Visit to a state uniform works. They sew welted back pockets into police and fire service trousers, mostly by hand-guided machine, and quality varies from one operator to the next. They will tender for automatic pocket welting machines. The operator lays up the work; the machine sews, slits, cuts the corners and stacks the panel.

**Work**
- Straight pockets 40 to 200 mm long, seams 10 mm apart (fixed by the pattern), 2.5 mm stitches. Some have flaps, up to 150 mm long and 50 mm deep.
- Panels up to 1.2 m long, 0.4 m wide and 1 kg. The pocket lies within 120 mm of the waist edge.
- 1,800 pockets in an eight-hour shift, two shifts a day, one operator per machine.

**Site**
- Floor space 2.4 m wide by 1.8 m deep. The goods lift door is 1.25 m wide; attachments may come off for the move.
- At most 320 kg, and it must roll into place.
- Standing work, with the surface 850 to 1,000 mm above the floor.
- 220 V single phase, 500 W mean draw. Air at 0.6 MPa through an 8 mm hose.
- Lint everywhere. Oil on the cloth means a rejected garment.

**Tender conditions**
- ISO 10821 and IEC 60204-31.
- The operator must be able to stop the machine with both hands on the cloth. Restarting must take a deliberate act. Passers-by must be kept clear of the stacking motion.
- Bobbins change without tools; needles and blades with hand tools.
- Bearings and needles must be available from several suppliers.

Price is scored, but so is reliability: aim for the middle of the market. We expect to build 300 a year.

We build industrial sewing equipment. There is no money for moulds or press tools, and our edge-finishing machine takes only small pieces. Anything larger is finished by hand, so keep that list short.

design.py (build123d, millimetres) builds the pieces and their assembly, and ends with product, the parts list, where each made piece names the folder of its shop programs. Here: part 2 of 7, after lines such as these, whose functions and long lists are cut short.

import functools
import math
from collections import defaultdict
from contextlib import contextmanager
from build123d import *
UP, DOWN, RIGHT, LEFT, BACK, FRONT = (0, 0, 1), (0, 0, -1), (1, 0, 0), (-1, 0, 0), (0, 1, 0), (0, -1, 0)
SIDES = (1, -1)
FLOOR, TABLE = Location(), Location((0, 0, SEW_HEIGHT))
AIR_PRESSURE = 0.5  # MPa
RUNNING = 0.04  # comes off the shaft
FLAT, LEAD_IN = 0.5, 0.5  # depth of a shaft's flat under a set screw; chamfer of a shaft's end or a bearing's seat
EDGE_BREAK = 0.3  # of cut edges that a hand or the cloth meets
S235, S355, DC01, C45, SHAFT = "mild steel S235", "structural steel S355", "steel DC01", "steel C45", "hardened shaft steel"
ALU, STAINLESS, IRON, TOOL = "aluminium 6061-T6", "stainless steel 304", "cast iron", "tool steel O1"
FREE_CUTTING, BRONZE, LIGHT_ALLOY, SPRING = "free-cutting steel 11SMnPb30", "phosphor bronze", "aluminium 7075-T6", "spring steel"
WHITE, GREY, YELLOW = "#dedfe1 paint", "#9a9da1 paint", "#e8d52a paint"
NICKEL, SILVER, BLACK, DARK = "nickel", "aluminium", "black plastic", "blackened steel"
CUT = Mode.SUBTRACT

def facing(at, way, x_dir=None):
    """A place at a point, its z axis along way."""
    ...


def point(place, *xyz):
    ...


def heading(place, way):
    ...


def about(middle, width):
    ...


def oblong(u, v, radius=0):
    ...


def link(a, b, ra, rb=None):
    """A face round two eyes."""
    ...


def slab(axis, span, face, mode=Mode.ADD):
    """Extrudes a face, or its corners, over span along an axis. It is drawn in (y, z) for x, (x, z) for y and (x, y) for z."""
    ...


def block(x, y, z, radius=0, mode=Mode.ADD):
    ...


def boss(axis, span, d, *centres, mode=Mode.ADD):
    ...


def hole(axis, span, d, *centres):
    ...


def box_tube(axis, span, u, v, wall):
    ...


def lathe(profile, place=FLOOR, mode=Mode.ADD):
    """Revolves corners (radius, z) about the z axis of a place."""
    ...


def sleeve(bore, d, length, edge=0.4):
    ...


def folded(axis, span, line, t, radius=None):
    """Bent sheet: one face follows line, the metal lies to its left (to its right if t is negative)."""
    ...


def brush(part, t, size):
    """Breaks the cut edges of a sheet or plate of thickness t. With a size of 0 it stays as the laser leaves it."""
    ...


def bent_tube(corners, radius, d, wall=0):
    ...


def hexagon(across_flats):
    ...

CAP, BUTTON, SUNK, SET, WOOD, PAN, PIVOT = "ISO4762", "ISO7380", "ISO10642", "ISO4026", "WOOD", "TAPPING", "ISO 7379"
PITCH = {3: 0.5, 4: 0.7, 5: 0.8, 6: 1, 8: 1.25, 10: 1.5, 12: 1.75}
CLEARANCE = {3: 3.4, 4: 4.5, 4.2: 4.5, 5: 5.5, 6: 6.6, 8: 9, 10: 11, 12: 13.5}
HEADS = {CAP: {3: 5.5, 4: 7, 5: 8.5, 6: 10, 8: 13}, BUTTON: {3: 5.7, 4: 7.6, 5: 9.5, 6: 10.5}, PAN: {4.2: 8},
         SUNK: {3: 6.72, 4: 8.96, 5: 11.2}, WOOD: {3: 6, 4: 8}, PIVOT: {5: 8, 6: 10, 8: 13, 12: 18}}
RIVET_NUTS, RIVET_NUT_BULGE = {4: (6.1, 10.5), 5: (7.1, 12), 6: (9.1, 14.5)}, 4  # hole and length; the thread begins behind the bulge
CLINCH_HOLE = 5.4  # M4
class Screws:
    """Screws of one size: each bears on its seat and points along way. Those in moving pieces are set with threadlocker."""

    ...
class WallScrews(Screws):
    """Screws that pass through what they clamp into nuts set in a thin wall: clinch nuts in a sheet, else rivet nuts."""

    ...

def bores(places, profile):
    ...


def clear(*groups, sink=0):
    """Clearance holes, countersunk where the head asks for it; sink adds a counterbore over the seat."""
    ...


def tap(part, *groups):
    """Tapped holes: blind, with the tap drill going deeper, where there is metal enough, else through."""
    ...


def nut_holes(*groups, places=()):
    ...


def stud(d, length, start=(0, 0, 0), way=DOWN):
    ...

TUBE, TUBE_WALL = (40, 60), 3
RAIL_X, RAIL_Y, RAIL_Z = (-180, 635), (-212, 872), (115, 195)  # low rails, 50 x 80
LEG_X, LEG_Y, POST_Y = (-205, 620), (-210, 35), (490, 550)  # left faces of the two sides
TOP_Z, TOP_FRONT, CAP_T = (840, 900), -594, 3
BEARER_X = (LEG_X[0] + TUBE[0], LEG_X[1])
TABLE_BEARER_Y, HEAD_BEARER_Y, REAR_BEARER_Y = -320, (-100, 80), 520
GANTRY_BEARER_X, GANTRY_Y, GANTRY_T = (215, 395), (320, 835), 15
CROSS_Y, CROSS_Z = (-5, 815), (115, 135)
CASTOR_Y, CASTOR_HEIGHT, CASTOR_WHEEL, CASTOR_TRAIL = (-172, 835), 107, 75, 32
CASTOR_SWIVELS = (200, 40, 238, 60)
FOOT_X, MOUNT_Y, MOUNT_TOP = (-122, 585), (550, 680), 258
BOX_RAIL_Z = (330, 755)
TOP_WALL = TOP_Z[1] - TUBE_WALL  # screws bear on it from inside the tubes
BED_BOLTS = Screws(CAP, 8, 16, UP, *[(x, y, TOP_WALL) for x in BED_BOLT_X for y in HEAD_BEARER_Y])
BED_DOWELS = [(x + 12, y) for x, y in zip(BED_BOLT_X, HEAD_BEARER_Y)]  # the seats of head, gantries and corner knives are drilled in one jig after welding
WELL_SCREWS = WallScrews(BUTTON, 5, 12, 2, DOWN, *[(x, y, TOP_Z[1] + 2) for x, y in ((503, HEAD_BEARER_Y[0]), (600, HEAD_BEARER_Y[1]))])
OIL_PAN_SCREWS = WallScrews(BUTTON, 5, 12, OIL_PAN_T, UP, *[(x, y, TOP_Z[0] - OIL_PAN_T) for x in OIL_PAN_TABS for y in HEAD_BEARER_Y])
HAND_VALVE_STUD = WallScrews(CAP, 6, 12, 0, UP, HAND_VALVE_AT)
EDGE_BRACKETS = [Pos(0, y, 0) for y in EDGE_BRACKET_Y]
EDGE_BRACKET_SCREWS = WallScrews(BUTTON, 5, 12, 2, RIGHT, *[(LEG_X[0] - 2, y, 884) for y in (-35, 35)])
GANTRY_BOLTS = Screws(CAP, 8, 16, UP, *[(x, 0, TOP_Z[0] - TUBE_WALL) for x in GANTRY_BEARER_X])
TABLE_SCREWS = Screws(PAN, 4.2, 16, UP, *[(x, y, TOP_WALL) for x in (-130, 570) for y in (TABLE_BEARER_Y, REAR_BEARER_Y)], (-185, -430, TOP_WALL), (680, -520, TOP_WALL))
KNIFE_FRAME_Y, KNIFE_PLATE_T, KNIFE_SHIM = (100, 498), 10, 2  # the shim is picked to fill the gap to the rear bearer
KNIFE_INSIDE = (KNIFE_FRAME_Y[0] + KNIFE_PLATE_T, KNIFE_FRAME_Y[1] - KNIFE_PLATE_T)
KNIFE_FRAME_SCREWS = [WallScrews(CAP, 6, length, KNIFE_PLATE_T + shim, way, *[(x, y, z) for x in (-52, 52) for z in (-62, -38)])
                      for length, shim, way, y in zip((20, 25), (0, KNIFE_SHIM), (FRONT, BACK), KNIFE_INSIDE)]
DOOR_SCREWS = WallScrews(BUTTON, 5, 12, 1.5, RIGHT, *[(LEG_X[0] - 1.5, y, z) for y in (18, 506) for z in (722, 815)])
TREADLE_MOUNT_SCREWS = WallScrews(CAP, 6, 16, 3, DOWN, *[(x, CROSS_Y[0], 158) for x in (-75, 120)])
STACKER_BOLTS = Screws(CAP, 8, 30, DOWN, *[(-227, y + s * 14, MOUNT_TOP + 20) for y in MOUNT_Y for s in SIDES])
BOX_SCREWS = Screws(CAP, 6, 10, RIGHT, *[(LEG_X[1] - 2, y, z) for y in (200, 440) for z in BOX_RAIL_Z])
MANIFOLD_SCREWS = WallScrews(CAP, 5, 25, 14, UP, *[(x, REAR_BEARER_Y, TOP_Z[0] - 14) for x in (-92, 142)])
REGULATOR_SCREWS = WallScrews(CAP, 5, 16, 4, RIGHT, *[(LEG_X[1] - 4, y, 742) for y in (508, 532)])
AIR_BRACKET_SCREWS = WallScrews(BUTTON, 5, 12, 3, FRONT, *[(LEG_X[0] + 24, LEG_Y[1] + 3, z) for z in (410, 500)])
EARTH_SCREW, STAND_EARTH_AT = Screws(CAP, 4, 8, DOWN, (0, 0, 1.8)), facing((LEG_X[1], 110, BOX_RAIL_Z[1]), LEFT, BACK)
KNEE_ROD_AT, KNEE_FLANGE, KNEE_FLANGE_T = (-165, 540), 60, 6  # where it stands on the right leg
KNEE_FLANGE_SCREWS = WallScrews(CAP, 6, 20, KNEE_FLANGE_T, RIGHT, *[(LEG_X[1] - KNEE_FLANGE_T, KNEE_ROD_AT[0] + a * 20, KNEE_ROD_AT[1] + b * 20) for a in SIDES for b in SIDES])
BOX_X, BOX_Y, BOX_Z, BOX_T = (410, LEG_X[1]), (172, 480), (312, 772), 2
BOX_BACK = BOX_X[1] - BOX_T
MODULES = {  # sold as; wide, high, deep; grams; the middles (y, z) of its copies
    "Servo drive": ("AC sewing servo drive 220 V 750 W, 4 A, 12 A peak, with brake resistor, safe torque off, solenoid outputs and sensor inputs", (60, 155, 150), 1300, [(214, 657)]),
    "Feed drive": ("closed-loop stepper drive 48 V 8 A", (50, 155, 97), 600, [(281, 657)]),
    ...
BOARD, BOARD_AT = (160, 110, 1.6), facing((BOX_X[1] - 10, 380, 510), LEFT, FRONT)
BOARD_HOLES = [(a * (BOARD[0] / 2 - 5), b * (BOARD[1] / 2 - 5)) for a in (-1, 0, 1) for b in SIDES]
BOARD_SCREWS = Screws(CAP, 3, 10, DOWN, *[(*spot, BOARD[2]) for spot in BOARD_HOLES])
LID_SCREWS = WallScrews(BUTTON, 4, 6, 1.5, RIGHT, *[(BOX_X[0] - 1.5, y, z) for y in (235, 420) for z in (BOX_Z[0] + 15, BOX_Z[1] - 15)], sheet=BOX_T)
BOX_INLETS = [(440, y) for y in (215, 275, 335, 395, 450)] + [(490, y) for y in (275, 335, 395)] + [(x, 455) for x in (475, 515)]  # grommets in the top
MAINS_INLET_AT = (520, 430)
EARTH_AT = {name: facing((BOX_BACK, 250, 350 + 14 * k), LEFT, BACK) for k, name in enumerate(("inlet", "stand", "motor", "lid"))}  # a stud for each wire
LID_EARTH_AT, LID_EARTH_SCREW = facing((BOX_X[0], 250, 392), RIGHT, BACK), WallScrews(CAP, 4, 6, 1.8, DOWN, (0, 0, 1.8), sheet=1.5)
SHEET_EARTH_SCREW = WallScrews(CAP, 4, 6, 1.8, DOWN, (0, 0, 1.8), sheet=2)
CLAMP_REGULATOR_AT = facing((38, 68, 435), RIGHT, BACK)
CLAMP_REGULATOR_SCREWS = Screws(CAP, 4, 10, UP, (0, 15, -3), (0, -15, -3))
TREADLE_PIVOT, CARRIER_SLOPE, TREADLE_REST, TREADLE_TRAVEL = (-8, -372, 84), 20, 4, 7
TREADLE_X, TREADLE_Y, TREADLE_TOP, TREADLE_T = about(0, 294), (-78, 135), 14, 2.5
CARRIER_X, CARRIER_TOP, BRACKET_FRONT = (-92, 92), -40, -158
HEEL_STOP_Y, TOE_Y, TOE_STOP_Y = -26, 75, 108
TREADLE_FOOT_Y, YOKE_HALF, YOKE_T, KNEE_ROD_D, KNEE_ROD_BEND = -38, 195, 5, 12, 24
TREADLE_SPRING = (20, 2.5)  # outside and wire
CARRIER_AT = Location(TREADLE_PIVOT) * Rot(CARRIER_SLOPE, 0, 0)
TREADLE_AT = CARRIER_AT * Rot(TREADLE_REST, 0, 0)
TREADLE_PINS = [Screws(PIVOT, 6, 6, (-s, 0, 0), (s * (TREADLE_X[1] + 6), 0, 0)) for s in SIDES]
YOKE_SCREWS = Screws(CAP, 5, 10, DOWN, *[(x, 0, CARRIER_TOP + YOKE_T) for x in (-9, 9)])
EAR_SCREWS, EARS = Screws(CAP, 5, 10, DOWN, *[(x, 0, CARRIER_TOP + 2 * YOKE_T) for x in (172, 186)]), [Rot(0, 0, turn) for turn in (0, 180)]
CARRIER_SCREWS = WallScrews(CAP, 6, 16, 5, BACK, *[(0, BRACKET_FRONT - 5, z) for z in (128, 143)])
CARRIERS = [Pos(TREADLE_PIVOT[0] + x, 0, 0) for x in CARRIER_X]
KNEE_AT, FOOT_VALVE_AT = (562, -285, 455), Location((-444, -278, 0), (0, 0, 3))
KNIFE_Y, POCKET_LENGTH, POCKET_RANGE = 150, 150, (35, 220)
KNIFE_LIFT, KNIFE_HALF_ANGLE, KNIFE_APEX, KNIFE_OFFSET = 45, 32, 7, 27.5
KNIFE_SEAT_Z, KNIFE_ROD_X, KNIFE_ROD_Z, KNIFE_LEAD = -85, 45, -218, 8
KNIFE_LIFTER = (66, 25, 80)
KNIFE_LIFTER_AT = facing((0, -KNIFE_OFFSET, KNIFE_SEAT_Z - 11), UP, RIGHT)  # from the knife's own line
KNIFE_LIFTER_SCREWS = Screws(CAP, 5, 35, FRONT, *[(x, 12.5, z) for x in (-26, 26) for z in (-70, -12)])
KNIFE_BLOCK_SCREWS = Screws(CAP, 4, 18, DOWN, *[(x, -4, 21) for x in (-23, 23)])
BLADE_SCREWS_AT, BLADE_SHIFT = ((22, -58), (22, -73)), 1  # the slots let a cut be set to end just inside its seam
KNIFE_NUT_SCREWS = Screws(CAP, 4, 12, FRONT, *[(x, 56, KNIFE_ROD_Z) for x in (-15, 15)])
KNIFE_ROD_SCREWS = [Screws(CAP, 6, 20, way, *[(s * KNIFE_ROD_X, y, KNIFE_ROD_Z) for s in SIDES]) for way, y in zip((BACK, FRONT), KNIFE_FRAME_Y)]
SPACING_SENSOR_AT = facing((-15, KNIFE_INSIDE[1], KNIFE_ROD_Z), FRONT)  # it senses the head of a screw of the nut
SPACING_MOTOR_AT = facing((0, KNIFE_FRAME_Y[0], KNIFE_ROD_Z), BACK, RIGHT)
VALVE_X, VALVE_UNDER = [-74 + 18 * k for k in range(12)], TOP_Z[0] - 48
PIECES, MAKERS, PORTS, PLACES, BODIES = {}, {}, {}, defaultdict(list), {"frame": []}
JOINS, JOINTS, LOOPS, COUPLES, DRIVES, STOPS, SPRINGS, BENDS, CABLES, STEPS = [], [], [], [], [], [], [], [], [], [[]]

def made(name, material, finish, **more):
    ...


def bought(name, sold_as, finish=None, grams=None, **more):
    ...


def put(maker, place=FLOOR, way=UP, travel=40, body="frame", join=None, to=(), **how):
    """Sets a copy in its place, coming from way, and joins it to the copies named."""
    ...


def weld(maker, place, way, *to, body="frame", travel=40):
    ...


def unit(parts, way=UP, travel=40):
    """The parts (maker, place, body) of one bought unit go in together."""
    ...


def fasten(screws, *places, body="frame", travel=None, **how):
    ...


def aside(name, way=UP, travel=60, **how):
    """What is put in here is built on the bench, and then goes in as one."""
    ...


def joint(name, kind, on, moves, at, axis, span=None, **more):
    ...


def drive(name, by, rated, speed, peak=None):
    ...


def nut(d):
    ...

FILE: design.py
@functools.cache
def rivet_nut(d):
    outside, length = RIVET_NUTS[d]
    thread = {"male": False, "d": d, "pitch": PITCH[d], "from": (0, 0, -RIVET_NUT_BULGE), "to": (0, 0, -length)}

    @bought(f"Rivet nut M{d}", f"knurled steel rivet nut M{d}, flush head, for walls to 3 mm", "zinc steel", material="steel", threads=[thread])
    def make_rivet_nut():
        with BuildPart() as p:  # drawn without the bulge that setting gives it
            lathe([(d / 2 + 0.2, 0), (outside / 2, 0), (outside / 2, -length), (d / 2, -length), (d / 2, -RIVET_NUT_BULGE), (d / 2 + 0.2, -RIVET_NUT_BULGE)])
        return p.part
    return make_rivet_nut


@bought("Clinch nut", "CLINCH M4")
def make_clinch_nut():
    with BuildPart() as p:
        lathe([(2, -0.9), (CLINCH_HOLE / 2, -0.9), (CLINCH_HOLE / 2, 0), (3.95, 0), (3.95, 2), (2, 2)])
    return p.part


def set_nuts(host, *groups, places=()):
    """Sets the nuts for those screws that go into a copy."""
    name, number = host.rsplit("-", 1)
    solid = (PLACES[name][int(number) - 1] * MAKERS[name]()).solid()
    for s in groups:
        for wall in s.walls(*places):
            if not solid.is_inside(point(wall, s.hole / 2 + 0.5, 0, -1)):
                continue
            if s.sheet:
                put(make_clinch_nut, wall * facing((0, 0, -s.sheet), DOWN), heading(wall, DOWN), 4, join="press", to=[host])
            else:
                put(rivet_nut(s.d), wall, heading(wall, UP), RIVET_NUTS[s.d][1] + 2, join="crimp", to=[host])


BEARINGS = {6202: (15, 35, 11), 6001: (12, 28, 8), 688: (8, 16, 5)}


@functools.cache
def bearing_rings(number):
    bore, outside, width = BEARINGS[number]
    split = bore + 0.32 * (outside - bore)

    def ring(side, inner, outer):
        @bought(f"Bearing {number} {side} ring", f"BEARING {number}")
        def make_ring():
            with BuildPart() as p:
                sleeve(inner, outer, width, 0.3)
            return p.part
        return make_ring
    return ring("outer", split + 0.6, outside), ring("inner", bore, split)


def bearing(number, place, housing, outer_body, inner_body, travel=None):
    """Presses a bearing into its seat from the side that its z axis points to, and gives its inner ring."""
    rings = unit(zip(bearing_rings(number), (place, place), (outer_body, inner_body)), heading(place, UP), travel or BEARINGS[number][2] + 2)
    JOINS.append([rings[0], housing, "press"])
    return rings[1]


@functools.cache
def bush(bore, d, length):
    @bought(f"Bush {bore}x{d}x{length}", f"sintered bronze bush {bore} x {d} x {length}", "bronze", material="sintered bronze")
    def make_bush():
        with BuildPart() as p:
            sleeve(bore, d, length)
        return p.part
    return make_bush


def press_bush(size, place, housing, body="frame"):
    return put(bush(*size), place, heading(place, UP), size[2] + 2, body, "press", [housing])


@bought("Needle bearing", "drawn cup needle bearing HK0808, 8 x 12 x 8", "steel", 3, material="steel")
def make_needle_bearing():
    return spacer(8, 12, 8)


@functools.cache
def inner_ring(length):
    @bought(f"Inner ring 5x8x{length}", f"hardened and ground inner ring IR 5 x 8 x {length}", "steel", material="steel")
    def make_inner_ring():
        return spacer(5.05, 8 - RUNNING, length)
    return make_inner_ring


def bearing_seat(place, d, depth):
    """A bore from a place's origin along -z, with its lead-in."""
    bores([place], [(round(d) / 2 + LEAD_IN, 0), (d / 2, -LEAD_IN), (d / 2, -depth)])


@functools.cache
def collar(bore):
    screws = Screws(SET, 5, 5, LEFT, (bore / 2 + 5, 0, 5))

    @bought(f"Set collar {bore}", f"set collar DIN 705, bore {bore}", DARK, material="steel", threads=screws.threads())
    def make_collar():
        with BuildPart() as p:
            sleeve(bore, bore + 11, 10)
            tap(p, screws)
        return p.part
    return make_collar, screws


def fit_collar(bore, place, way, travel, body="frame"):
    maker, screws = collar(bore)
    name = put(maker, place, way, travel, body)
    fasten(screws, place, body=body)
    return name


def stud_post(name, d, high, sold_as="rubber buffer", finish="black rubber", grams=10, thread=5, size=5):
    """A round bought part that stands on a threaded stud."""
    @bought(name, f"{sold_as}, {d} x {high:.0f}, M{size} stud", finish, grams, threads=stud(size, thread))
    def make_post():
        with BuildPart() as p:
            lathe([(0, -thread), (size / 2, -thread), (size / 2, 0), (d / 2, 0), (d / 2, high), (0, high)])
        return p.part
    return make_post


def cable_clip(name, bore, reach):
    @bought(name, f"stand-off clip for a {bore} mm loom, M5 stud", BLACK, 8, threads=stud(5, 7))
    def make_clip():
        with BuildPart() as p:
            lathe([(0, -7), (2.5, -7), (2.5, 0), (4, 0), (4, reach), (0, reach)])
            boss("y", about(0, 10), bore + 6, (0, reach))
            hole("y", about(0, 10), bore + 0.2, (0, reach))
        return p.part
    return make_clip


STEPPERS = {57: (47.14, 38.1, 8, 21, 4), 86: (69.6, 73, 14, 38, 5)}  # frame: bolt square, pilot, shaft, its length, thread


def stepper_screws(frame, plate):
    """The four screws that hold a stepper through a plate on its face."""
    half, d = STEPPERS[frame][0] / 2, STEPPERS[frame][4]
    return Screws(CAP, d, 2 * round(plate / 2 + 0.8 * d), DOWN, *[(a * half, b * half, plate) for a in SIDES for b in SIDES])


def stepper(name, frame, length, rating, grams, plate, spindle=None, flat=0):
    """Stator and rotor of a stepper motor, its face on z = 0 and its shaft (or lead screw: diameter, length) along +z."""
    _, pilot_d, shaft, reach, _ = STEPPERS[frame]
    shaft, reach = spindle or (shaft, reach)
    sold_as, screws, side = f"stepper motor {frame} x {length} mm, {rating}", stepper_screws(frame, plate), about(0, frame)

    @bought(f"{name} stator", sold_as, DARK, grams, threads=screws.threads(plate))
    def make_stator():
        with BuildPart() as p:
            block(side, side, (-length, 0), 3)
            for cap in ((-length, 9 - length), (-14, -13)):  # joints of the end shields
                block(about(0, frame + 2), about(0, frame + 2), (cap[1], cap[1] + 0.8), mode=CUT)
                block(about(0, frame - 1), about(0, frame - 1), (cap[1], cap[1] + 0.8), 3)
            boss("z", (0, 1.6), pilot_d)
            hole("z", (6 - length, 2), shaft + 0.1)
            tap(p, screws)
        return p.part

    @bought(f"{name} rotor", sold_as, "steel", round(shaft ** 2 * (reach + length) / 150))
    def make_rotor():
        with BuildPart() as p:
            lathe([(0, 6.1 - length), (shaft / 2, 6.1 - length), (shaft / 2, reach - 0.5), (shaft / 2 - 0.5, reach), (0, reach)])
            if flat:
                block((-shaft, FLAT - shaft / 2), about(0, shaft), (reach - flat, reach), mode=CUT)
        return p.part
    return make_stator, make_rotor


def piston_force(bore, rod=0):
    return AIR_PRESSURE * math.pi * (bore ** 2 - rod ** 2) / 4


def twin_rod_drive(name, parts, bore, speed):
    """Its pull is the rating, its push the peak."""
    drive(name, parts, 2 * piston_force(bore, bore / 2), speed, 2 * piston_force(bore))


class Ram:
    """An air cylinder with an eye at each end: rear pin on the z axis, rod along +x, drawn out by out.

    Its axis runs until the piston or the work stops it; the rod eye's thread and lock nut set the end.
    """

    def __init__(self, name, bore, stroke, out, length, pin, eye, body, square=False, grams=100):
        self.bore, self.length, self.eye = bore, length, eye
        rod, ring, tang = {10: 4, 16: 6, 20: 8, 25: 10, 32: 12}[bore], pin / 2 + 3.5, 2 * pin + 2
        self.rod = rod
        self.r, self.ports = (bore + 13 if square else bore + 5) / 2, (tang + 7, tang + body - 7)
        r, front, along, flat = self.r, tang + body, facing((0, 0, 0), RIGHT), about(0, eye)
        sold_as = f"{'compact' if square else 'round'} air cylinder, bore {bore}, stroke {stroke}, with rod eye and flow restrictors"

        @bought(f"{name} barrel", sold_as, SILVER if square else "stainless steel", round(0.7 * grams))
        def make_barrel():
            with BuildPart() as p:
                slab("z", flat, link((0, 0), (tang, 0), ring))
                if square:
                    slab("x", (tang, front), oblong((-r, r), (-r, r), 5))
                    for a, b in [(a, b) for a in SIDES for b in SIDES]:  # grooves for reed switches
                        block((tang, front), about(a * r, 5), about(b * 9, 4), mode=CUT)
                        block((tang, front), about(b * 9, 4), about(a * r, 5), mode=CUT)
                        hole("x", (front - 6, front), 5.5, (a * (r - 5.5), b * (r - 5.5)))
                else:
                    lathe([(0, tang), (r, tang), (r, tang + 13), (r - 1.5, tang + 13), (r - 1.5, front - 13), (r, front - 13), (r, front), (0, front)], along)
                boss("y", (0, r + 6), min(9, bore / 2), *[(x, 0) for x in self.ports])  # push-in fittings
                hole("x", (tang + 3, front), rod + 0.1)
                hole("z", flat, pin)
            return p.part

        @bought(f"{name} rod", sold_as, "chrome", round(0.3 * grams))
        def make_rod():
            with BuildPart() as p:
                boss("x", (tang + 3.5 + out, length - tang + 1), rod)
                slab("z", flat, link((length - tang + ring - 1, 0), (length, 0), ring - 1, ring))
                slab("x", (length - tang - 3, length - tang + 1), hexagon(rod + 3))  # lock nut
                hole("z", flat, pin, (length, 0))
            return p.part

        self.makers = make_barrel, make_rod

    def fit(self, name, a, b, axis, on, moves, pivot, speed, way, travel=40):
        """Hangs it between pin a on one body and pin b on the other, whose hinge at pivot it drives."""
        line = (b - a).normalized()
        place, bodies = facing(a, axis, line), (f"{name} barrel", f"{name} rod")
        parts = unit(zip(self.makers, (place, place), bodies), way, travel)
        PORTS[name] = [(bodies[0], point(place, x, self.r + 6, 0), heading(place, BACK)) for x in self.ports]
        joint(f"{name} trunnion", "hinge", on, bodies[0], a, axis)
        joint(f"{name} stroke", "slide", *bodies, a, line)
        LOOPS.append({"between": [bodies[1], moves], "at": b, "axis": Vector(axis)})
        lever = abs((b - pivot).cross(line).dot(Vector(axis))) / 1000
        drive(name, parts, piston_force(self.bore, self.rod) * lever, speed, piston_force(self.bore) * lever)


def guided_cylinder(name, bore, stroke, size, out, plate, grams, holes, plate_holes, grip=None):
    """Body (below z = 0) and end plate of a twin-rod air cylinder that pushes along +z; out is the gap between them."""
    wide, thick, long = size
    rods, rod = [(s * wide / 6, 0) for s in SIDES], bore / 2
    sold_as = f"twin-rod guided air cylinder, bore {bore}, stroke {stroke}, with reed switch"

    @bought(f"{name} body", sold_as, SILVER, round(0.7 * grams))
    def make_body():
        with BuildPart() as p:
            block(about(0, wide), about(0, thick), (-long, 0), 2)
            hole("z", (2 - long, 0), rod + 0.1, *rods)
            clear(holes)
        return p.part

    @bought(f"{name} plate", sold_as, NICKEL, round(0.3 * grams), **({"threads": plate_holes.threads(grip, plate)} if grip else {}))
    def make_plate():
        with BuildPart() as p:
            block(about(0, wide), about(0, thick - 4.2), (out, out + plate), 2)
            boss("z", (-stroke - 12, out), rod, *rods)
            tap(p, plate_holes) if grip else clear(plate_holes, sink=4)
        return p.part
    return make_body, make_plate


def spacer(bore, d, length):
    with BuildPart() as p:
        sleeve(bore, d, length)
    return p.part


def ground_bar(d, length):
    """A length of ground shafting along z."""
    with BuildPart() as p:
        boss("z", (0, length), d)
    return p.part


def plain_tube(d, wall, length):
    with BuildPart() as p:
        boss("z", (0, length), d)
        hole("z", (0, length), d - 2 * wall)
    return p.part


def stepped_shaft(rounds, flats):
    """A shaft along x through its lengths (diameter, start, end), chamfered at its ends, with flats (start, end) toward +y."""
    (first, start, _), (last, _, end) = rounds[0], rounds[-1]
    steps = [(d / 2, x) for d, *span in rounds for x in span]
    with BuildPart() as p:
        lathe([(0, start), (first / 2 - LEAD_IN, start), (first / 2, start + LEAD_IN), *steps[1:-1], (last / 2, end - LEAD_IN), (last / 2 - LEAD_IN, end), (0, end)], facing((0, 0, 0), RIGHT, BACK))
        for span in flats:
            r = flat_height(rounds, span)
            block(span, (r, r + 2 * FLAT), about(0, 2 * r), mode=CUT)
    return p.part


def flat_height(rounds, span):
    return next(round(d) / 2 - FLAT for d, a, b in rounds if a <= sum(span) / 2 <= b)


def hub_screws(d, bore, z, play=0, turn=1):
    """Two set screws in a hub on the z axis: one on the shaft's flat toward +x, one a quarter turn on."""
    return Screws(SET, d, 6, LEFT, (bore / 2 - FLAT + 6, 0, z)), Screws(SET, d, 6, (0, -turn, 0), (0, turn * ((bore - play) / 2 + 6), z))


# ---------------------------------------------------------------- stand


@made("Low rail", S235, WHITE)
def make_low_rail():
    with BuildPart() as p:
        box_tube("y", RAIL_Y, about(0, 50), RAIL_Z, TUBE_WALL)
        hole("z", (RAIL_Z[0], RAIL_Z[0] + TUBE_WALL), 16, *[(0, y) for y in CASTOR_Y])
    return p.part


@made("Low rail cap", S235, WHITE)
def make_low_rail_cap():
    with BuildPart() as p:
        slab("y", about(0, CAP_T), oblong(about(0, 50), about(0, 80), 4.5))
    return p.part


@made("Castor pad", S235, WHITE)
def make_castor_pad():
    with BuildPart() as p:
        block(about(0, 40), about(0, 50), (CASTOR_HEIGHT, RAIL_Z[0]), 4)
        hole("z", (CASTOR_HEIGHT, RAIL_Z[0]), 12)  # M12
    return p.part


@made("Front cross rail", S235, WHITE)
def make_front_cross_rail():
    with BuildPart() as p:
        box_tube("x", (RAIL_X[0] + 25, RAIL_X[1] - 25), about(CROSS_Y[0], 50), (CROSS_Z[0], CROSS_Z[0] + 40), TUBE_WALL)
        hole("z", RAIL_Z, CLEARANCE[12], *[(x, CROSS_Y[0]) for x in FOOT_X])
        nut_holes(TREADLE_MOUNT_SCREWS)
    return p.part


@made("Rear cross rail", S235, WHITE)
def make_rear_cross_rail():
    with BuildPart() as p:
        box_tube("x", (RAIL_X[0] + 25, RAIL_X[1] - 25), about(CROSS_Y[1], 50), (CROSS_Z[1], CROSS_Z[1] + 40), TUBE_WALL)
    return p.part


def leg(x, edge):
    with BuildPart() as p:
        folded("z", (RAIL_Z[1], TOP_Z[0]), [(x + TUBE[0], LEG_Y[0]), (x, LEG_Y[0]), (x, LEG_Y[1]), (x + TUBE[0], LEG_Y[1])], -3)
        brush(p, 3, edge)
    return p.part


@made("Left leg", S235, WHITE)
def make_left_leg(edge=EDGE_BREAK):
    with BuildPart() as p:
        add(leg(LEG_X[0], edge))
        hole("x", about(LEG_X[0], 8), 9, (-185, 795), (-145, 768), (-145, 631))  # for a side table
        hole("y", about(LEG_Y[0], 8), 6.6, *[(LEG_X[0] + TUBE[0] / 2, z) for z in (215, 520, 825)])
        nut_holes(DOOR_SCREWS, AIR_BRACKET_SCREWS)
    return p.part


@made("Right leg", S235, WHITE)
def make_right_leg(edge=EDGE_BREAK):
    with BuildPart() as p:
        add(leg(LEG_X[1], edge))
        hole("x", about(LEG_X[1], 8), 9, (-120, 310), (-185, 300))
        nut_holes(KNEE_FLANGE_SCREWS)
    return p.part


@made("Left post", S235, WHITE)
def make_left_post():
    with BuildPart() as p:
        box_tube("z", (RAIL_Z[1], TOP_Z[0]), (LEG_X[0], LEG_X[0] + TUBE[0]), POST_Y, TUBE_WALL)
        hole("x", about(LEG_X[0], 8), 6.6, (535, 777), *[(y, z) for y in (503, 523) for z in (212, 240)])  # for other stackers
        hole("y", about(POST_Y[0], 8), 6.6, (LEG_X[0] + TUBE[0] / 2, 500))
        nut_holes(DOOR_SCREWS)
    return p.part


@made("Right post", S235, WHITE)
def make_right_post():
    with BuildPart() as p:
        box_tube("z", (RAIL_Z[1], TOP_Z[0]), (LEG_X[1], LEG_X[1] + TUBE[0]), POST_Y, TUBE_WALL)
        nut_holes(REGULATOR_SCREWS)
    return p.part


def through_tube(*groups):
    """Holes for screws that bear on a tube's upper wall, and those in the lower wall that let them in."""
    clear(*groups)
    for s in groups:
        r = HEADS[s.kind][s.d] / 2 + 1.5
        bores(s.places, [(r, TUBE[1]), (r, TUBE[1] - 3 * TUBE_WALL)])


def top_tube(axis, span, middle, *screws):
    with BuildPart() as p:
        box_tube(axis, span, about(middle, TUBE[0]), TOP_Z, TUBE_WALL)
        through_tube(*screws)
    return p.part


@made("Left top rail", S235, WHITE)
def make_left_top_rail():
    middle = LEG_X[0] + TUBE[0] / 2
    with BuildPart() as p:
        add(top_tube("y", (TOP_FRONT, POST_Y[1]), middle, TABLE_SCREWS))
        nut_holes(HAND_VALVE_STUD)
        nut_holes(EDGE_BRACKET_SCREWS, places=EDGE_BRACKETS)
    return p.part


@made("Right top rail", S235, WHITE)
def make_right_top_rail():
    return top_tube("y", (TABLE_BEARER_Y - TUBE[0] / 2, POST_Y[1]), LEG_X[1] + TUBE[0] / 2)


@made("Outrigger", S235, WHITE)
def make_outrigger():
    return top_tube("y", (TOP_FRONT + 14, HEAD_BEARER_Y[0]), LEG_X[1] + 1.5 * TUBE[0], TABLE_SCREWS)


@made("Top rail cap", S235, WHITE)
def make_top_rail_cap():
    with BuildPart() as p:
        slab("y", about(0, CAP_T), oblong(about(0, TUBE[0]), about(0, TUBE[1]), 4.5))
    return p.part


@made("Table bearer", S235, WHITE)
def make_table_bearer():
    return top_tube("x", BEARER_X, TABLE_BEARER_Y, TABLE_SCREWS)


@made("Front head bearer", S235, WHITE)
def make_front_head_bearer():
    with BuildPart() as p:
        add(top_tube("x", BEARER_X, HEAD_BEARER_Y[0], BED_BOLTS))
        hole("z", (TOP_WALL, TOP_Z[1]), 6 + RUNNING, BED_DOWELS[0])
        nut_holes(WELL_SCREWS, OIL_PAN_SCREWS)
    return p.part


@made("Rear head bearer", S235, WHITE)
def make_rear_head_bearer():
    with BuildPart() as p:
        add(top_tube("x", BEARER_X, HEAD_BEARER_Y[1], BED_BOLTS))
        hole("z", (TOP_WALL, TOP_Z[1]), 6 + RUNNING, BED_DOWELS[1])
        nut_holes(WELL_SCREWS, OIL_PAN_SCREWS)
        nut_holes(KNIFE_FRAME_SCREWS[0], places=[TABLE])
    return p.part


@made("Rear bearer", S235, WHITE)
def make_rear_bearer():
    with BuildPart() as p:
        add(top_tube("x", BEARER_X, REAR_BEARER_Y, TABLE_SCREWS))
        nut_holes(MANIFOLD_SCREWS)
        nut_holes(KNIFE_FRAME_SCREWS[1], places=[TABLE])
    return p.part


@made("Gantry bearer", S235, WHITE)
def make_gantry_bearer():
    with BuildPart() as p:
        box_tube("y", (HEAD_BEARER_Y[1] - TUBE[0] / 2, GANTRY_Y[1] + 30), about(0, TUBE[0]), (TOP_Z[0] - TUBE[1], TOP_Z[0]), TUBE_WALL)
        through_tube(GANTRY_BOLTS.at(*[Pos(-GANTRY_BEARER_X[0], y, 0) for y in GANTRY_Y]))
    return p.part


@made("Box rail", S235, WHITE)
def make_box_rail():
    with BuildPart() as p:
        block((LEG_X[1], LEG_X[1] + 8), (LEG_Y[1], POST_Y[0]), about(BOX_RAIL_Z[0], 25))
        tap(p, BOX_SCREWS, EARTH_SCREW.at(Pos(0, 0, BOX_RAIL_Z[0] - BOX_RAIL_Z[1]) * STAND_EARTH_AT))
    return p.part


@made("Stacker mount", S235, WHITE)
def make_stacker_mount():
    with BuildPart() as p:
        box_tube("z", (135, MOUNT_TOP - 10), (LEG_X[0] - TUBE[0], LEG_X[0]), about(MOUNT_Y[0], TUBE[1]), TUBE_WALL)
    return p.part


@made("Stacker pad", S235, WHITE)
def make_stacker_pad():
    with BuildPart() as p:
        block((LEG_X[0] - TUBE[0] - 4, LEG_X[0] - 1), about(MOUNT_Y[0], TUBE[1] + 8), (MOUNT_TOP - 10, MOUNT_TOP), 4)
        tap(p, STACKER_BOLTS)
    return p.part


CASTOR = "braked swivel castor, 75 mm cast polyurethane wheel on ball bearings, M12 stem, 150 kg"


@bought("Castor fork", CASTOR, DARK, 380, threads=stud(12, 20, (0, 0, CASTOR_HEIGHT), UP))
def make_castor_fork():
    axle = (CASTOR_TRAIL, CASTOR_WHEEL / 2)
    with BuildPart() as p:
        slab("y", about(0, 38), [(-24, 86), (-22, 66, 10), (axle[0] - 8, 20, 9), (axle[0] + 18, 32, 9), (36, 86)])
        block((-30, 70), about(0, 30), (0, 82), mode=CUT)
        lathe([(0, 86), (27, 86), (27, 96), (22, 99), (12, 99), (12, CASTOR_HEIGHT), (6, CASTOR_HEIGHT), (6, CASTOR_HEIGHT + 20), (0, CASTOR_HEIGHT + 20)])
        boss("y", about(0, 46), 10, axle)
        block((-46, -20), about(0, 20), (82, 86), 3)  # brake tab
    return p.part


@bought("Castor wheel", CASTOR, "#55585c rubber", 220)
def make_castor_wheel():
    r = CASTOR_WHEEL / 2
    with BuildPart() as p:
        lathe([(5.05, -14.8), (10, -14.8), (12, -9), (26, -9), (28, -13), (r, -13, 6), (r, 13, 6), (28, 13), (26, 9), (12, 9), (10, 14.8), (5.05, 14.8)], facing((CASTOR_TRAIL, 0, r), BACK))
    return p.part


@bought("Levelling foot", "levelling foot 78 mm, M12 x 150", "black rubber", 260, threads=stud(12, 148, (0, 0, 32), UP))
def make_levelling_foot():
    with BuildPart() as p:
        lathe([(0, 0), (39, 0), (39, 9), (15, 24), (9, 24), (9, 32), (6, 32), (6, 180), (0, 180)])
    return p.part


@made("Door", DC01, WHITE)
def make_door():
    """It gives access to the corner knives. It is screwed on, without hinges or a catch"""
    x = LEG_X[0]
    with BuildPart() as p:
        slab("x", (x - 1.5, x), oblong((8, 517), (702, 834), 5))
        slab("x", (x - 1.5, x), oblong((185, 320), (722, 757), 8), CUT)  # hand hold
        clear(DOOR_SCREWS)
    return p.part


def build_stand():
    rails = [put(make_low_rail, Pos(RAIL_X[0], 0, 0))]
    crosses = [weld(maker, FLOOR, RIGHT, rails[0]) for maker in (make_front_cross_rail, make_rear_cross_rail)]
    rails.append(weld(make_low_rail, Pos(RAIL_X[1], 0, 0), RIGHT, *crosses))
    for rail, x in zip(rails, RAIL_X):
        weld(make_low_rail_cap, Pos(x, RAIL_Y[0] - CAP_T / 2, sum(RAIL_Z) / 2), FRONT, rail)
        weld(make_low_rail_cap, Pos(x, RAIL_Y[1] + CAP_T / 2, sum(RAIL_Z) / 2), BACK, rail)
        for y in CASTOR_Y:
            weld(make_castor_pad, Pos(x, y, 0), DOWN, rail)
    left = [weld(maker, FLOOR, UP, rails[0]) for maker in (make_left_leg, make_left_post)]
    right = [weld(maker, FLOOR, UP, rails[1]) for maker in (make_right_leg, make_right_post)]
    tops = [weld(make_left_top_rail, FLOOR, UP, *left), weld(make_right_top_rail, FLOOR, UP, *right)]
    outrigger = weld(make_outrigger, FLOOR, RIGHT, tops[1])
    weld(make_top_rail_cap, Pos(LEG_X[0] + TUBE[0] / 2, TOP_FRONT - CAP_T / 2, sum(TOP_Z) / 2), FRONT, tops[0])
    weld(make_top_rail_cap, Pos(LEG_X[1] + 1.5 * TUBE[0], TOP_FRONT + 14 - CAP_T / 2, sum(TOP_Z) / 2), FRONT, outrigger)
    bearers = [weld(maker, FLOOR, UP, *tops, travel=70) for maker in (make_table_bearer, make_front_head_bearer, make_rear_head_bearer, make_rear_bearer)]
    for x in GANTRY_BEARER_X:
        weld(make_gantry_bearer, Pos(x, 0, 0), DOWN, *bearers[2:])
    for z in BOX_RAIL_Z:
        weld(make_box_rail, Pos(0, 0, z - BOX_RAIL_Z[0]), LEFT, *right)
    for y in MOUNT_Y:
        shift = Pos(0, y - MOUNT_Y[0], 0)
        weld(make_stacker_pad, shift, UP, weld(make_stacker_mount, shift, LEFT, rails[0]))
    for host in (crosses[0], *left, *right, tops[0], *bearers[1:]):  # after coating
        set_nuts(host, TREADLE_MOUNT_SCREWS, DOOR_SCREWS, AIR_BRACKET_SCREWS, REGULATOR_SCREWS, HAND_VALVE_STUD, WELL_SCREWS, OIL_PAN_SCREWS, MANIFOLD_SCREWS, KNEE_FLANGE_SCREWS)
        set_nuts(host, EDGE_BRACKET_SCREWS, places=EDGE_BRACKETS)
        set_nuts(host, *KNIFE_FRAME_SCREWS, places=[TABLE])
    for k, (x, y) in enumerate((x, y) for x in RAIL_X for y in CASTOR_Y):
        place = Pos(x, y, 0) * Rot(0, 0, CASTOR_SWIVELS[k])
        unit([(make_castor_fork, place, "frame"), (make_castor_wheel, place, "frame")], DOWN, 25)
    put(make_door, FLOOR, LEFT)
    fasten(DOOR_SCREWS)
    for x in FOOT_X:
        with aside(f"levelling foot at {x}", DOWN, 70):
            put(make_levelling_foot, Pos(x, CROSS_Y[0], 0))
            put(nut(12), facing((x, CROSS_Y[0], CROSS_Z[0]), DOWN), UP, 80)
        put(nut(12), Pos(x, CROSS_Y[0], CROSS_Z[0] + 40), UP, 30)


# ---------------------------------------------------------------- control box and air supply


def module_screws(name):
    return WallScrews(CAP, 4, 8, 3, DOWN, *[(0, s * (MODULES[name][1][1] / 2 - 6), 3) for s in SIDES], sheet=BOX_T)


def module_places(name):
    return [facing((BOX_BACK, y, z), LEFT, FRONT) for y, z in MODULES[name][3]]


def module(name):
    sold_as, (wide, high, deep), grams, _ = MODULES[name]

    @bought(name, sold_as, SILVER if "supply" in name or "filter" in name else "dark grey plastic", grams)
    def make_module():
        with BuildPart() as p:
            block(about(0, wide), about(0, high), (0, 3), 2)
            block(about(0, wide), about(0, high - 26), (3, deep - 10), 1.5)
            block(about(0, wide - 12), about(0, high - 40), (deep - 10, deep))  # terminal strip with keyed plugs
            clear(module_screws(name))
        return p.part
    return make_module


MODULE_MAKERS = {name: module(name) for name in MODULES}

@made("Control box", DC01, WHITE)
def make_control_box(edge=EDGE_BREAK):
    (x0, x1), (z0, z1) = BOX_X, BOX_Z
    with BuildPart() as p:
        folded("y", BOX_Y, [(x0, z0 + 26), (x0, z0), (x1, z0), (x1, z1), (x0, z1), (x0, z1 - 26)], BOX_T)
        brush(p, BOX_T, edge)
        hole("z", (z1 - 3, z1), 20, *BOX_INLETS)
        hole("z", (z0, z0 + 3), 28.5, MAINS_INLET_AT)
        bores([BOARD_AT * Pos(*spot) for spot in BOARD_HOLES], [(2.1, 0), (2.1, -11)])
        clear(BOX_SCREWS)
        nut_holes(LID_SCREWS)
        nut_holes(SHEET_EARTH_SCREW, places=EARTH_AT.values())
        for name in MODULES:
            nut_holes(module_screws(name), places=module_places(name))
    return p.part


@made("Control box lid", DC01, WHITE)
def make_control_box_lid(edge=EDGE_BREAK):
    x0, x1, y0, y1 = BOX_X[0] - 1.5, BOX_X[1] - 1, BOX_Y[0] - 3.5, BOX_Y[1] + 3.5
    with BuildPart() as p:
        folded("z", BOX_Z, [(x1, y0), (x0, y0), (x0, y1), (x1, y1)], -1.5)
        for z in (*range(350, 411, 12), *range(675, 736, 12)):  # vents, low and high
            slab("y", (y1 - 2, y1), link((460, z), (570, z), 2.5), CUT)
        brush(p, 1.5, edge)
        clear(LID_SCREWS)
        nut_holes(LID_EARTH_SCREW, places=[LID_EARTH_AT])
    return p.part


@made("Control board", "FR4", "green")
def make_control_board():
    with BuildPart() as p:
        block(about(0, BOARD[0]), about(0, BOARD[1]), (0, BOARD[2]))
        hole("z", (0, BOARD[2]), 3.2, *BOARD_HOLES)
    return p.part


@bought("Standoff", "STANDOFF M3x10")
def make_standoff():
    with BuildPart() as p:
        boss("z", (0, 10), 4.2)
        hole("z", (0, 10), 3)
    return p.part


@bought("Grommet", "rubber cable grommet for a 20 mm hole in 2 mm sheet, bore 15", "black rubber", 3, material="rubber EPDM")
def make_grommet():
    with BuildPart() as p:
        lathe([(7.5, -4), (10.6, -4), (10.6, -2), (10, -2), (10, 0), (13, 0), (12, 3), (7.5, 3)])
    return p.part


@bought("Mains inlet", "panel mains inlet, 3 poles, 250 V 16 A, snap-in", BLACK, 35, material="PA6")
def make_mains_inlet():
    with BuildPart() as p:
        lathe([(0, -24), (14.2, -24), (14.2, -4), (14.7, -2), (14.2, -2), (14.2, 0), (19, 0), (19, 4), (13, 4), (13, 14), (11, 14), (11, -6), (0, -6)])
    return p.part


@bought("Earth lock washer", "serrated lock washer DIN 6798 A 4.3", "zinc steel", 0.2, material="steel")
def make_earth_lock_washer():
    with BuildPart() as p:
        sleeve(4.3, 8, 1, 0.2)
    return p.part


@bought("Earth lug", "crimp ring terminal M4, 1.5 mm2", "zinc steel", 1, material="copper")
def make_earth_lug():
    with BuildPart() as p:
        slab("z", (1, 1.8), link((0, 0), (8, 0), 4, 2))
        slab("x", (7, 14), oblong((-2, 2), (1, 5), 1.5))
        hole("z", (0, 2), 4.3)
    return p.part


def fit_earth(place, screw, travel=20):
    """A lug of its own, on a washer that bites through the coat."""
    for maker in (make_earth_lock_washer, make_earth_lug):
        put(maker, place, heading(place, UP), travel)
    fasten(screw, place, travel=travel)


@bought("Valve manifold", "manifold with eleven 5/2 solenoid valves, one with a sandwich regulator on port B, and a soft-start dump valve, 24 V 1 W each, D-sub 25", SILVER, 1550)
def make_valve_manifold():
    y, top = REAR_BEARER_Y, TOP_Z[0]
    with BuildPart() as p:
        block((-100, 150), about(y, 36), (top - 14, top), 2)
        for k in range(12):
            block(about(-74 + 18 * k, 16), about(y + 14, 64), (top - 48, top - 14), 1.5)
        boss("y", (y + 46, y + 76), 14, (VALVE_X[6], top - 22))  # the regulator that sets the rollers' nip
        clear(MANIFOLD_SCREWS)
    return p.part


@bought("Filter regulator", "filter regulator 0.5 MPa with gauge, pressure switch and 8 mm inlet", "dark grey plastic", 450)
def make_filter_regulator():
    x, y = LEG_X[1] - 34, 520
    with BuildPart() as p:
        block((LEG_X[1] - 4, LEG_X[1]), about(y, 40), (655, 752), 1)
        block((x - 24, LEG_X[1] - 4), about(y, 50), (655, 700), 4)
        lathe([(0, 570), (10, 570), (18, 590), (18, 655), (14, 655), (14, 730), (0, 730)], Pos(x, y, 0))
        boss("x", (x - 40, x - 24), 40, (y, 678))
        clear(REGULATOR_SCREWS)
    return p.part


@made("Air bracket", S235, WHITE)
def make_air_bracket():
    x = CLAMP_REGULATOR_AT.position.X
    with BuildPart() as p:
        folded("z", (385, 525), [(LEG_X[0] + 10, LEG_Y[1]), (x, LEG_Y[1]), (x, 95)], 3)
        clear(AIR_BRACKET_SCREWS, CLAMP_REGULATOR_SCREWS.at(CLAMP_REGULATOR_AT))
    return p.part


@bought("Clamp regulator", "pressure regulator for the clamps, 0.1 to 0.5 MPa, 6 mm ports", BLACK, 210, threads=CLAMP_REGULATOR_SCREWS.threads(3))
def make_clamp_regulator():
    with BuildPart() as p:
        block(about(0, 46), about(0, 46), (0, 36), 5)
        lathe([(0, 36), (21, 36), (21, 52), (26, 54), (26, 80, 5), (0, 80)])
        tap(p, CLAMP_REGULATOR_SCREWS)
    return p.part


def build_control_box():
    with aside("control box", LEFT, 100):
        box = put(make_control_box)
        set_nuts(box, LID_SCREWS)
        set_nuts(box, SHEET_EARTH_SCREW, places=EARTH_AT.values())
        for name in MODULES:
            set_nuts(box, module_screws(name), places=module_places(name))
        for spot in BOARD_HOLES:
            put(make_standoff, BOARD_AT * Pos(*spot, -10), RIGHT, 15, join="press", to=[box])
    fasten(BOX_SCREWS)
    for x, y in BOX_INLETS:
        put(make_grommet, Pos(x, y, BOX_Z[1]), UP, 15, join="snap", to=[box])
    put(make_mains_inlet, facing((*MAINS_INLET_AT, BOX_Z[0]), DOWN), DOWN, 30, join="snap", to=[box])
    for name, maker in MODULE_MAKERS.items():
        for place in module_places(name):
            put(maker, place, LEFT, 220)
            fasten(module_screws(name), place, travel=220)
    put(make_control_board, BOARD_AT, LEFT, 220)
    fasten(BOARD_SCREWS, BOARD_AT, travel=220)
    for place in EARTH_AT.values():
        fit_earth(place, SHEET_EARTH_SCREW, 220)
    fit_earth(STAND_EARTH_AT, EARTH_SCREW)
    with aside("control box lid", LEFT, 220):
        set_nuts(put(make_control_box_lid), LID_EARTH_SCREW, places=[LID_EARTH_AT])
        fit_earth(LID_EARTH_AT, LID_EARTH_SCREW)
    fasten(LID_SCREWS)
    put(make_valve_manifold, FLOOR, DOWN)
    fasten(MANIFOLD_SCREWS, travel=60)
    put(make_filter_regulator, FLOOR, LEFT)
    fasten(REGULATOR_SCREWS)
    with aside("clamp regulator", BACK, 30):
        put(make_air_bracket)
        put(make_clamp_regulator, CLAMP_REGULATOR_AT, RIGHT)
        fasten(CLAMP_REGULATOR_SCREWS, CLAMP_REGULATOR_AT)
    fasten(AIR_BRACKET_SCREWS)


# ---------------------------------------------------------------- treadle, knee switch and foot valve


def under_treadle(y, angle):
    """Height of the treadle's underside over the carriers."""
    return (TREADLE_TOP - TREADLE_T) / math.cos(math.radians(angle)) + y * math.tan(math.radians(angle)) - CARRIER_TOP


HEEL_STOP_HEIGHT = round(under_treadle(HEEL_STOP_Y - 8, TREADLE_REST), 1)
TOE_STOP_HEIGHT = round(under_treadle(TOE_STOP_Y + 8, TREADLE_REST - TREADLE_TRAVEL), 1)
SENSOR_HEIGHT = round(under_treadle(TOE_Y + 15, TREADLE_REST - TREADLE_TRAVEL) - 2)  # the stops keep the foot's force off it
TREADLE_FOOT_HEIGHT = round(point(CARRIER_AT, 0, TREADLE_FOOT_Y - 8, CARRIER_TOP - 5).Z / math.cos(math.radians(CARRIER_SLOPE)) - 0.05, 1)
TREADLE_SPRING_LENGTH = round(under_treadle(TOE_Y - TREADLE_SPRING[0] / 2, TREADLE_REST), 1)
make_heel_stop, make_toe_stop = (stud_post(name, 16, high, "nylon spacer post", BLACK) for name, high in (("Heel stop", HEEL_STOP_HEIGHT), ("Toe stop", TOE_STOP_HEIGHT)))
make_treadle_foot = stud_post("Treadle foot", 16, TREADLE_FOOT_HEIGHT)


@made("Treadle bracket", STAINLESS, "stainless steel")
def make_treadle_bracket():
    top = CROSS_Z[0] + 43
    with BuildPart() as p:
        folded("x", (-122, 140), [(CROSS_Y[0] + 20, top), (BRACKET_FRONT, top), (BRACKET_FRONT, 95)], 3)
        slab("z", (top - 3, top), oblong((-55, 100), (-75, 40), 10), CUT)
        block((-130, -95), (-45, 40), (top - 3, top), 6, CUT)  # room for the levelling foot's nut
        for x, y, _ in (seat.position for seat in TREADLE_MOUNT_SCREWS.places):  # the treadle can be set further in
            slab("z", (top - 3, top), link((x, y), (x, y - 55), CLEARANCE[6] / 2), CUT)
        nut_holes(CARRIER_SCREWS, places=CARRIERS)
    return p.part


@made("Treadle carrier", S355, NICKEL)
def make_treadle_carrier():
    at = Pos(-TREADLE_PIVOT[0], 0, 0) * CARRIER_AT
    tip, front = point(at, 0, TREADLE_FOOT_Y - 10, CARRIER_TOP), BRACKET_FRONT - 5
    with BuildPart() as p:
        folded("x", about(0, 36), [(tip.Y, tip.Z), (front, tip.Z + (front - tip.Y) * math.tan(math.radians(CARRIER_SLOPE))), (front, 153)], -5, 7)
        bores([at * Pos(0, y, CARRIER_TOP) for y in (TREADLE_FOOT_Y, HEEL_STOP_Y, TOE_Y, TOE_STOP_Y)], [(2.5, 0), (2.5, -5)])  # M5
        clear(CARRIER_SCREWS)
        tap(p, YOKE_SCREWS.at(at))
    return p.part


@made("Treadle yoke", S235, NICKEL)
def make_treadle_yoke():
    with BuildPart() as p:
        block((-YOKE_HALF, YOKE_HALF), about(0, 30), (CARRIER_TOP, CARRIER_TOP + YOKE_T))
        clear(YOKE_SCREWS.at(*[Pos(x, 0, 0) for x in CARRIER_X]))
        tap(p, EAR_SCREWS.at(*EARS))
    return p.part


@made("Treadle ear", S235, NICKEL)
def make_treadle_ear():
    x, seat = TREADLE_X[1] + 0.5, CARRIER_TOP + YOKE_T
    with BuildPart() as p:
        folded("y", about(0, 30), [(x, 12), (x, seat), (YOKE_HALF, seat)], YOKE_T, 6.5)
        clear(TREADLE_PINS[0], EAR_SCREWS)
    return p.part


@made("Treadle", S235, WHITE)
def make_treadle():
    (x0, x1), (y0, y1), top, inset = TREADLE_X, TREADLE_Y, TREADLE_TOP, 2 * TREADLE_T + 1
    with BuildPart() as p:
        folded("y", (y0 + inset, y1 - inset), [(x0, -11), (x0, top), (x1, top), (x1, -11)], -TREADLE_T)
        folded("x", (x0 + inset, x1 - inset), [(y0, -2), (y0, top), (y1, top), (y1, -2)], -TREADLE_T)
        tap(p, *TREADLE_PINS)
    return p.part


@made("Treadle mat", "rubber NBR", "#9a9aa6 rubber")
def make_treadle_mat():
    with BuildPart() as p:
        block((TREADLE_X[0] + 10, TREADLE_X[1] - 10), (TREADLE_Y[0] + 10, TREADLE_Y[1] - 10), (TREADLE_TOP, TREADLE_TOP + 2), 10)
    return p.part


@made("Spring pin", S235, WHITE)
def make_spring_pin():
    with BuildPart() as p:
        lathe([(0, 0), (6, 0), (6, 5), (4, 9), (0, 9)])
    return p.part


@made("Treadle spring", SPRING, "steel")
def make_treadle_spring():
    """It bears a foot that rests on the treadle."""
    return plain_tube(*TREADLE_SPRING, TREADLE_SPRING_LENGTH)


make_spring_seat = stud_post("Spring seat", 13, 8)
make_treadle_sensor = stud_post("Treadle sensor", 30, SENSOR_HEIGHT, "inductive distance sensor 24 V, 0 to 10 V over 15 mm", BLACK, 60)
KNEE_ROD = [(LEG_X[1] - 1, *KNEE_ROD_AT), (KNEE_AT[0], *KNEE_ROD_AT), (*KNEE_AT[:2], KNEE_ROD_AT[1]), (*KNEE_AT[:2], KNEE_AT[2] - 14)]


@made("Knee rod", S355, NICKEL, threads=stud(KNEE_ROD_D, 16, KNEE_ROD[-1], UP))
def make_knee_rod():
    with BuildPart() as p:
        bent_tube(KNEE_ROD, KNEE_ROD_BEND, KNEE_ROD_D)
    return p.part


@made("Knee flange", S355, NICKEL)
def make_knee_flange():
    x = (LEG_X[1] - KNEE_FLANGE_T, LEG_X[1])
    with BuildPart() as p:
        slab("x", x, oblong(*[about(middle, KNEE_FLANGE) for middle in KNEE_ROD_AT], 6))
        hole("x", x, KNEE_ROD_D + 0.2, KNEE_ROD_AT)
        clear(KNEE_FLANGE_SCREWS)
    return p.part


@bought("Knee switch", "knee pad stop switch, 2 positively opening break contacts, 24 V 3 A", "#6d7078 plastic", 220, threads=[{"male": False, "d": KNEE_ROD_D, "pitch": PITCH[KNEE_ROD_D], "from": (0, 0, 0), "to": (0, 0, -16)}])
def make_knee_switch():
    with BuildPart() as p:
        slab("x", (-17, 17), oblong(about(0, 106), (-105, 0), 12))
        fillet(p.faces().sort_by(Axis.X)[0].edges(), 6)
        for y in range(-40, 41, 10):
            block((-18, -15.5), about(y, 3), (-92, -13), mode=CUT)
        hole("z", (-16, 0), KNEE_ROD_D)
    return p.part


FOOT_VALVE = "3/2 foot valve with steel pedal, 4 mm ports"


@bought("Foot valve", FOOT_VALVE, "#8c9092 paint", 420)
def make_foot_valve():
    with BuildPart() as p:
        slab("x", about(0, 82), [(-68, 0), (62, 0), (72, 30, 6), (72, 56, 6), (14, 56, 6), (-68, 7)])
        block(about(0, 76), (-70, 14), (3, 60), mode=CUT)
    return p.part


@bought("Foot valve pedal", FOOT_VALVE, "#3a3b3e paint", 110)
def make_foot_valve_pedal():
    with BuildPart() as p:
        slab("x", about(0, 75.6), [(14, 36), (14, 54), (-66, 46, 4), (-66, 34)])
        for k in range(9):
            block(about(0, 80), about(6 - 8 * k, 3), (51.5 - 0.8 * k, 60), mode=CUT)
    return p.part


def build_treadle():
    up, (left, right) = heading(CARRIER_AT, UP), CARRIER_X
    set_nuts(put(make_treadle_bracket), CARRIER_SCREWS, places=CARRIERS)
    fasten(TREADLE_MOUNT_SCREWS)
    for x, place in zip(CARRIER_X, CARRIERS):
        with aside(f"treadle carrier at {x}", FRONT):
            put(make_treadle_carrier, place)
            put(make_treadle_foot, CARRIER_AT * facing((x, TREADLE_FOOT_Y, CARRIER_TOP - 5), DOWN), -up, 10)
        fasten(CARRIER_SCREWS, place)
    put(make_treadle_yoke, CARRIER_AT, up)
    fasten(YOKE_SCREWS, *[CARRIER_AT * Pos(x, 0, 0) for x in CARRIER_X])
    for ear in EARS:
        put(make_treadle_ear, CARRIER_AT * ear, up)
        fasten(EAR_SCREWS, CARRIER_AT * ear)
    heels, toes = ([put(maker, CARRIER_AT * Pos(x, y, CARRIER_TOP), up) for x in CARRIER_X] for maker, y in ((make_heel_stop, HEEL_STOP_Y), (make_toe_stop, TOE_STOP_Y)))
    put(make_treadle_sensor, CARRIER_AT * Pos(left, TOE_Y, CARRIER_TOP), up)
    seat = CARRIER_AT * Pos(right, TOE_Y, CARRIER_TOP)
    put(make_spring_seat, seat, up)
    spring = put(make_treadle_spring, seat, up)
    with aside("treadle", up):
        treadle = put(make_treadle, TREADLE_AT, body="treadle")
        weld(make_spring_pin, TREADLE_AT * facing((right, TOE_Y + 1, TREADLE_TOP - TREADLE_T), DOWN), -up, treadle, body="treadle")
        put(make_treadle_mat, TREADLE_AT, up, body="treadle", join="glue", to=[treadle])
    for pin in TREADLE_PINS:
        fasten(pin, TREADLE_AT, body="treadle")
        inside = TREADLE_AT * pin.places[0] * facing((0, 0, -pin.length - TREADLE_T), DOWN)
        put(nut(5), inside, body="treadle", path=[heading(inside, UP) * 10, heading(TREADLE_AT, DOWN) * 18, heading(TREADLE_AT, FRONT) * 130])
    joint("treadle", "hinge", "frame", "treadle", TREADLE_PIVOT, LEFT, (0, TREADLE_TRAVEL))
    STOPS.extend({"joint": "treadle", "at": at, "between": [treadle, stop]} for at, stop in ((0, heels[0]), (TREADLE_TRAVEL, toes[0])))
    SPRINGS.append({"copy": spring, "from": ["frame", seat.position], "to": ["treadle", point(seat, 0, 0, TREADLE_SPRING_LENGTH)]})
    with aside("knee switch", LEFT):
        weld(make_knee_flange, FLOOR, RIGHT, put(make_knee_rod))
        put(make_knee_switch, Location(KNEE_AT), DOWN)
    fasten(KNEE_FLANGE_SCREWS)
    unit([(make_foot_valve, FOOT_VALVE_AT, "frame"), (make_foot_valve_pedal, FOOT_VALVE_AT, "frame")])


# ---------------------------------------------------------------- corner knives

make_knife_lifter_body, make_knife_lifter_plate = guided_cylinder("Knife lifter", 20, KNIFE_LIFT, KNIFE_LIFTER, 1, 10, 520, KNIFE_LIFTER_SCREWS, KNIFE_BLOCK_SCREWS, 10)
make_spacing_stator, make_spacing_rotor = stepper("Spacing motor", 57, 56, "1.0 N m, 2.8 A, with lead screw Tr10 x 8 and nut", 700, 10, (10, 398))
make_spacing_sensor = stud_post("Spacing sensor", 12, 57, "inductive proximity switch 24 V", "#e07a1c plastic", 25, 8)
FIXED_KNIFE, MOVING_KNIFE = Pos(0, KNIFE_Y, 0), Pos(0, KNIFE_Y + POCKET_LENGTH, 0) * Rot(0, 0, 180)


def blade_place(side):
    """The inner face of a blade lies on the wedge; its x runs back from the apex."""
    return Pos(0, KNIFE_APEX, 0) * Rot(0, 0, -90 + side * KNIFE_HALF_ANGLE)


def blade_screws(side):
    return Screws(BUTTON, 3, 6, (0, -side, 0), *[(x, side, z) for x, z in BLADE_SCREWS_AT]).at(blade_place(side))


@bought("Lead screw nut", PIECES["Spacing motor rotor"]["bought"], "bronze", 45)
def make_lead_screw_nut():
    with BuildPart() as p:
        lathe([(5.05, 40), (10, 40), (10, 52), (21, 52), (21, 56), (5.05, 56)], facing((0, 0, KNIFE_ROD_Z), BACK))
        clear(KNIFE_NUT_SCREWS)
    return p.part


@made("Knife front plate", ALU, SILVER)
def make_knife_front_plate():
    y = (KNIFE_FRAME_Y[0], KNIFE_INSIDE[0])
    with BuildPart() as p:
        slab("y", y, oblong((-66, 66), (-254, -26), 6))
        hole("y", y, 38.5, (0, KNIFE_ROD_Z))
        clear(KNIFE_FRAME_SCREWS[0], KNIFE_ROD_SCREWS[0], stepper_screws(57, 10).at(SPACING_MOTOR_AT))
        tap(p, KNIFE_LIFTER_SCREWS.at(FIXED_KNIFE * KNIFE_LIFTER_AT))
    return p.part


@made("Knife rear plate", ALU, SILVER)
def make_knife_rear_plate():
    y = (KNIFE_INSIDE[1], KNIFE_FRAME_Y[1])
    with BuildPart() as p:
        slab("y", y, oblong((-66, 66), (-254, -26), 6))
        slab("y", y, oblong((-40, 40), (-185, -90), 10), CUT)
        hole("y", y, 14, (0, KNIFE_ROD_Z))
        clear(KNIFE_FRAME_SCREWS[1], KNIFE_ROD_SCREWS[1])
        tap(p, Screws(CAP, 5, 8, DOWN, (0, 0, 0)).at(SPACING_SENSOR_AT))
    return p.part


@made("Knife shim", STAINLESS, "stainless steel")
def make_knife_shim():
    y = (KNIFE_FRAME_Y[1], KNIFE_FRAME_Y[1] + KNIFE_SHIM)
    with BuildPart() as p:
        slab("y", y, oblong((-66, 66), (-88, -26), 6))
        clear(KNIFE_FRAME_SCREWS[1])
    return p.part


@made("Knife guide rod", SHAFT, "steel")
def make_knife_guide_rod():
    with BuildPart() as p:
        boss("y", KNIFE_INSIDE, 12 - RUNNING, (KNIFE_ROD_X, KNIFE_ROD_Z))
        tap(p, *KNIFE_ROD_SCREWS)
    return p.part


@made("Knife slider", ALU, SILVER)
def make_knife_slider():
    with BuildPart() as p:
        slab("y", (40, 52), [(-62, -244, 6), (62, -244, 6), (62, -195, 6), (36, -175, 10), (36, -97, 4), (-36, -97, 4), (-36, -175, 10), (-62, -195, 6)])
        hole("y", (40, 52), 16, *[(s * KNIFE_ROD_X, KNIFE_ROD_Z) for s in SIDES])
        hole("y", (40, 52), 20.5, (0, KNIFE_ROD_Z))
        tap(p, KNIFE_NUT_SCREWS, KNIFE_LIFTER_SCREWS.at(Rot(0, 0, 180) * KNIFE_LIFTER_AT))
    return p.part


@made("Knife block", ALU, SILVER)
def make_knife_block():
    slope = math.tan(math.radians(KNIFE_HALF_ANGLE))
    nose, heel = KNIFE_APEX - 2, -21
    wedge = [((KNIFE_APEX - heel) * slope, heel), (2 * slope, nose), (-2 * slope, nose), ((heel - KNIFE_APEX) * slope, heel)]
    with BuildPart() as p:
        slab("z", (KNIFE_SEAT_Z, KNIFE_SEAT_Z + 10), [(-30, -39, 3), (30, -39, 3), (30, heel, 3), (*wedge[0], 6.5), *wedge[1:3], (*wedge[3], 6.5), (-30, heel, 3)])
        slab("z", (KNIFE_SEAT_Z + 10, -51), wedge)
        clear(KNIFE_BLOCK_SCREWS.at(KNIFE_LIFTER_AT))
        tap(p, *map(blade_screws, SIDES))
    return p.part


BLADE_EDGE, BLADE_BEVEL = ((8.8, -27), (0.1, -12)), 20  # the cuts meet at the apex, and end 0.3 inside the seams
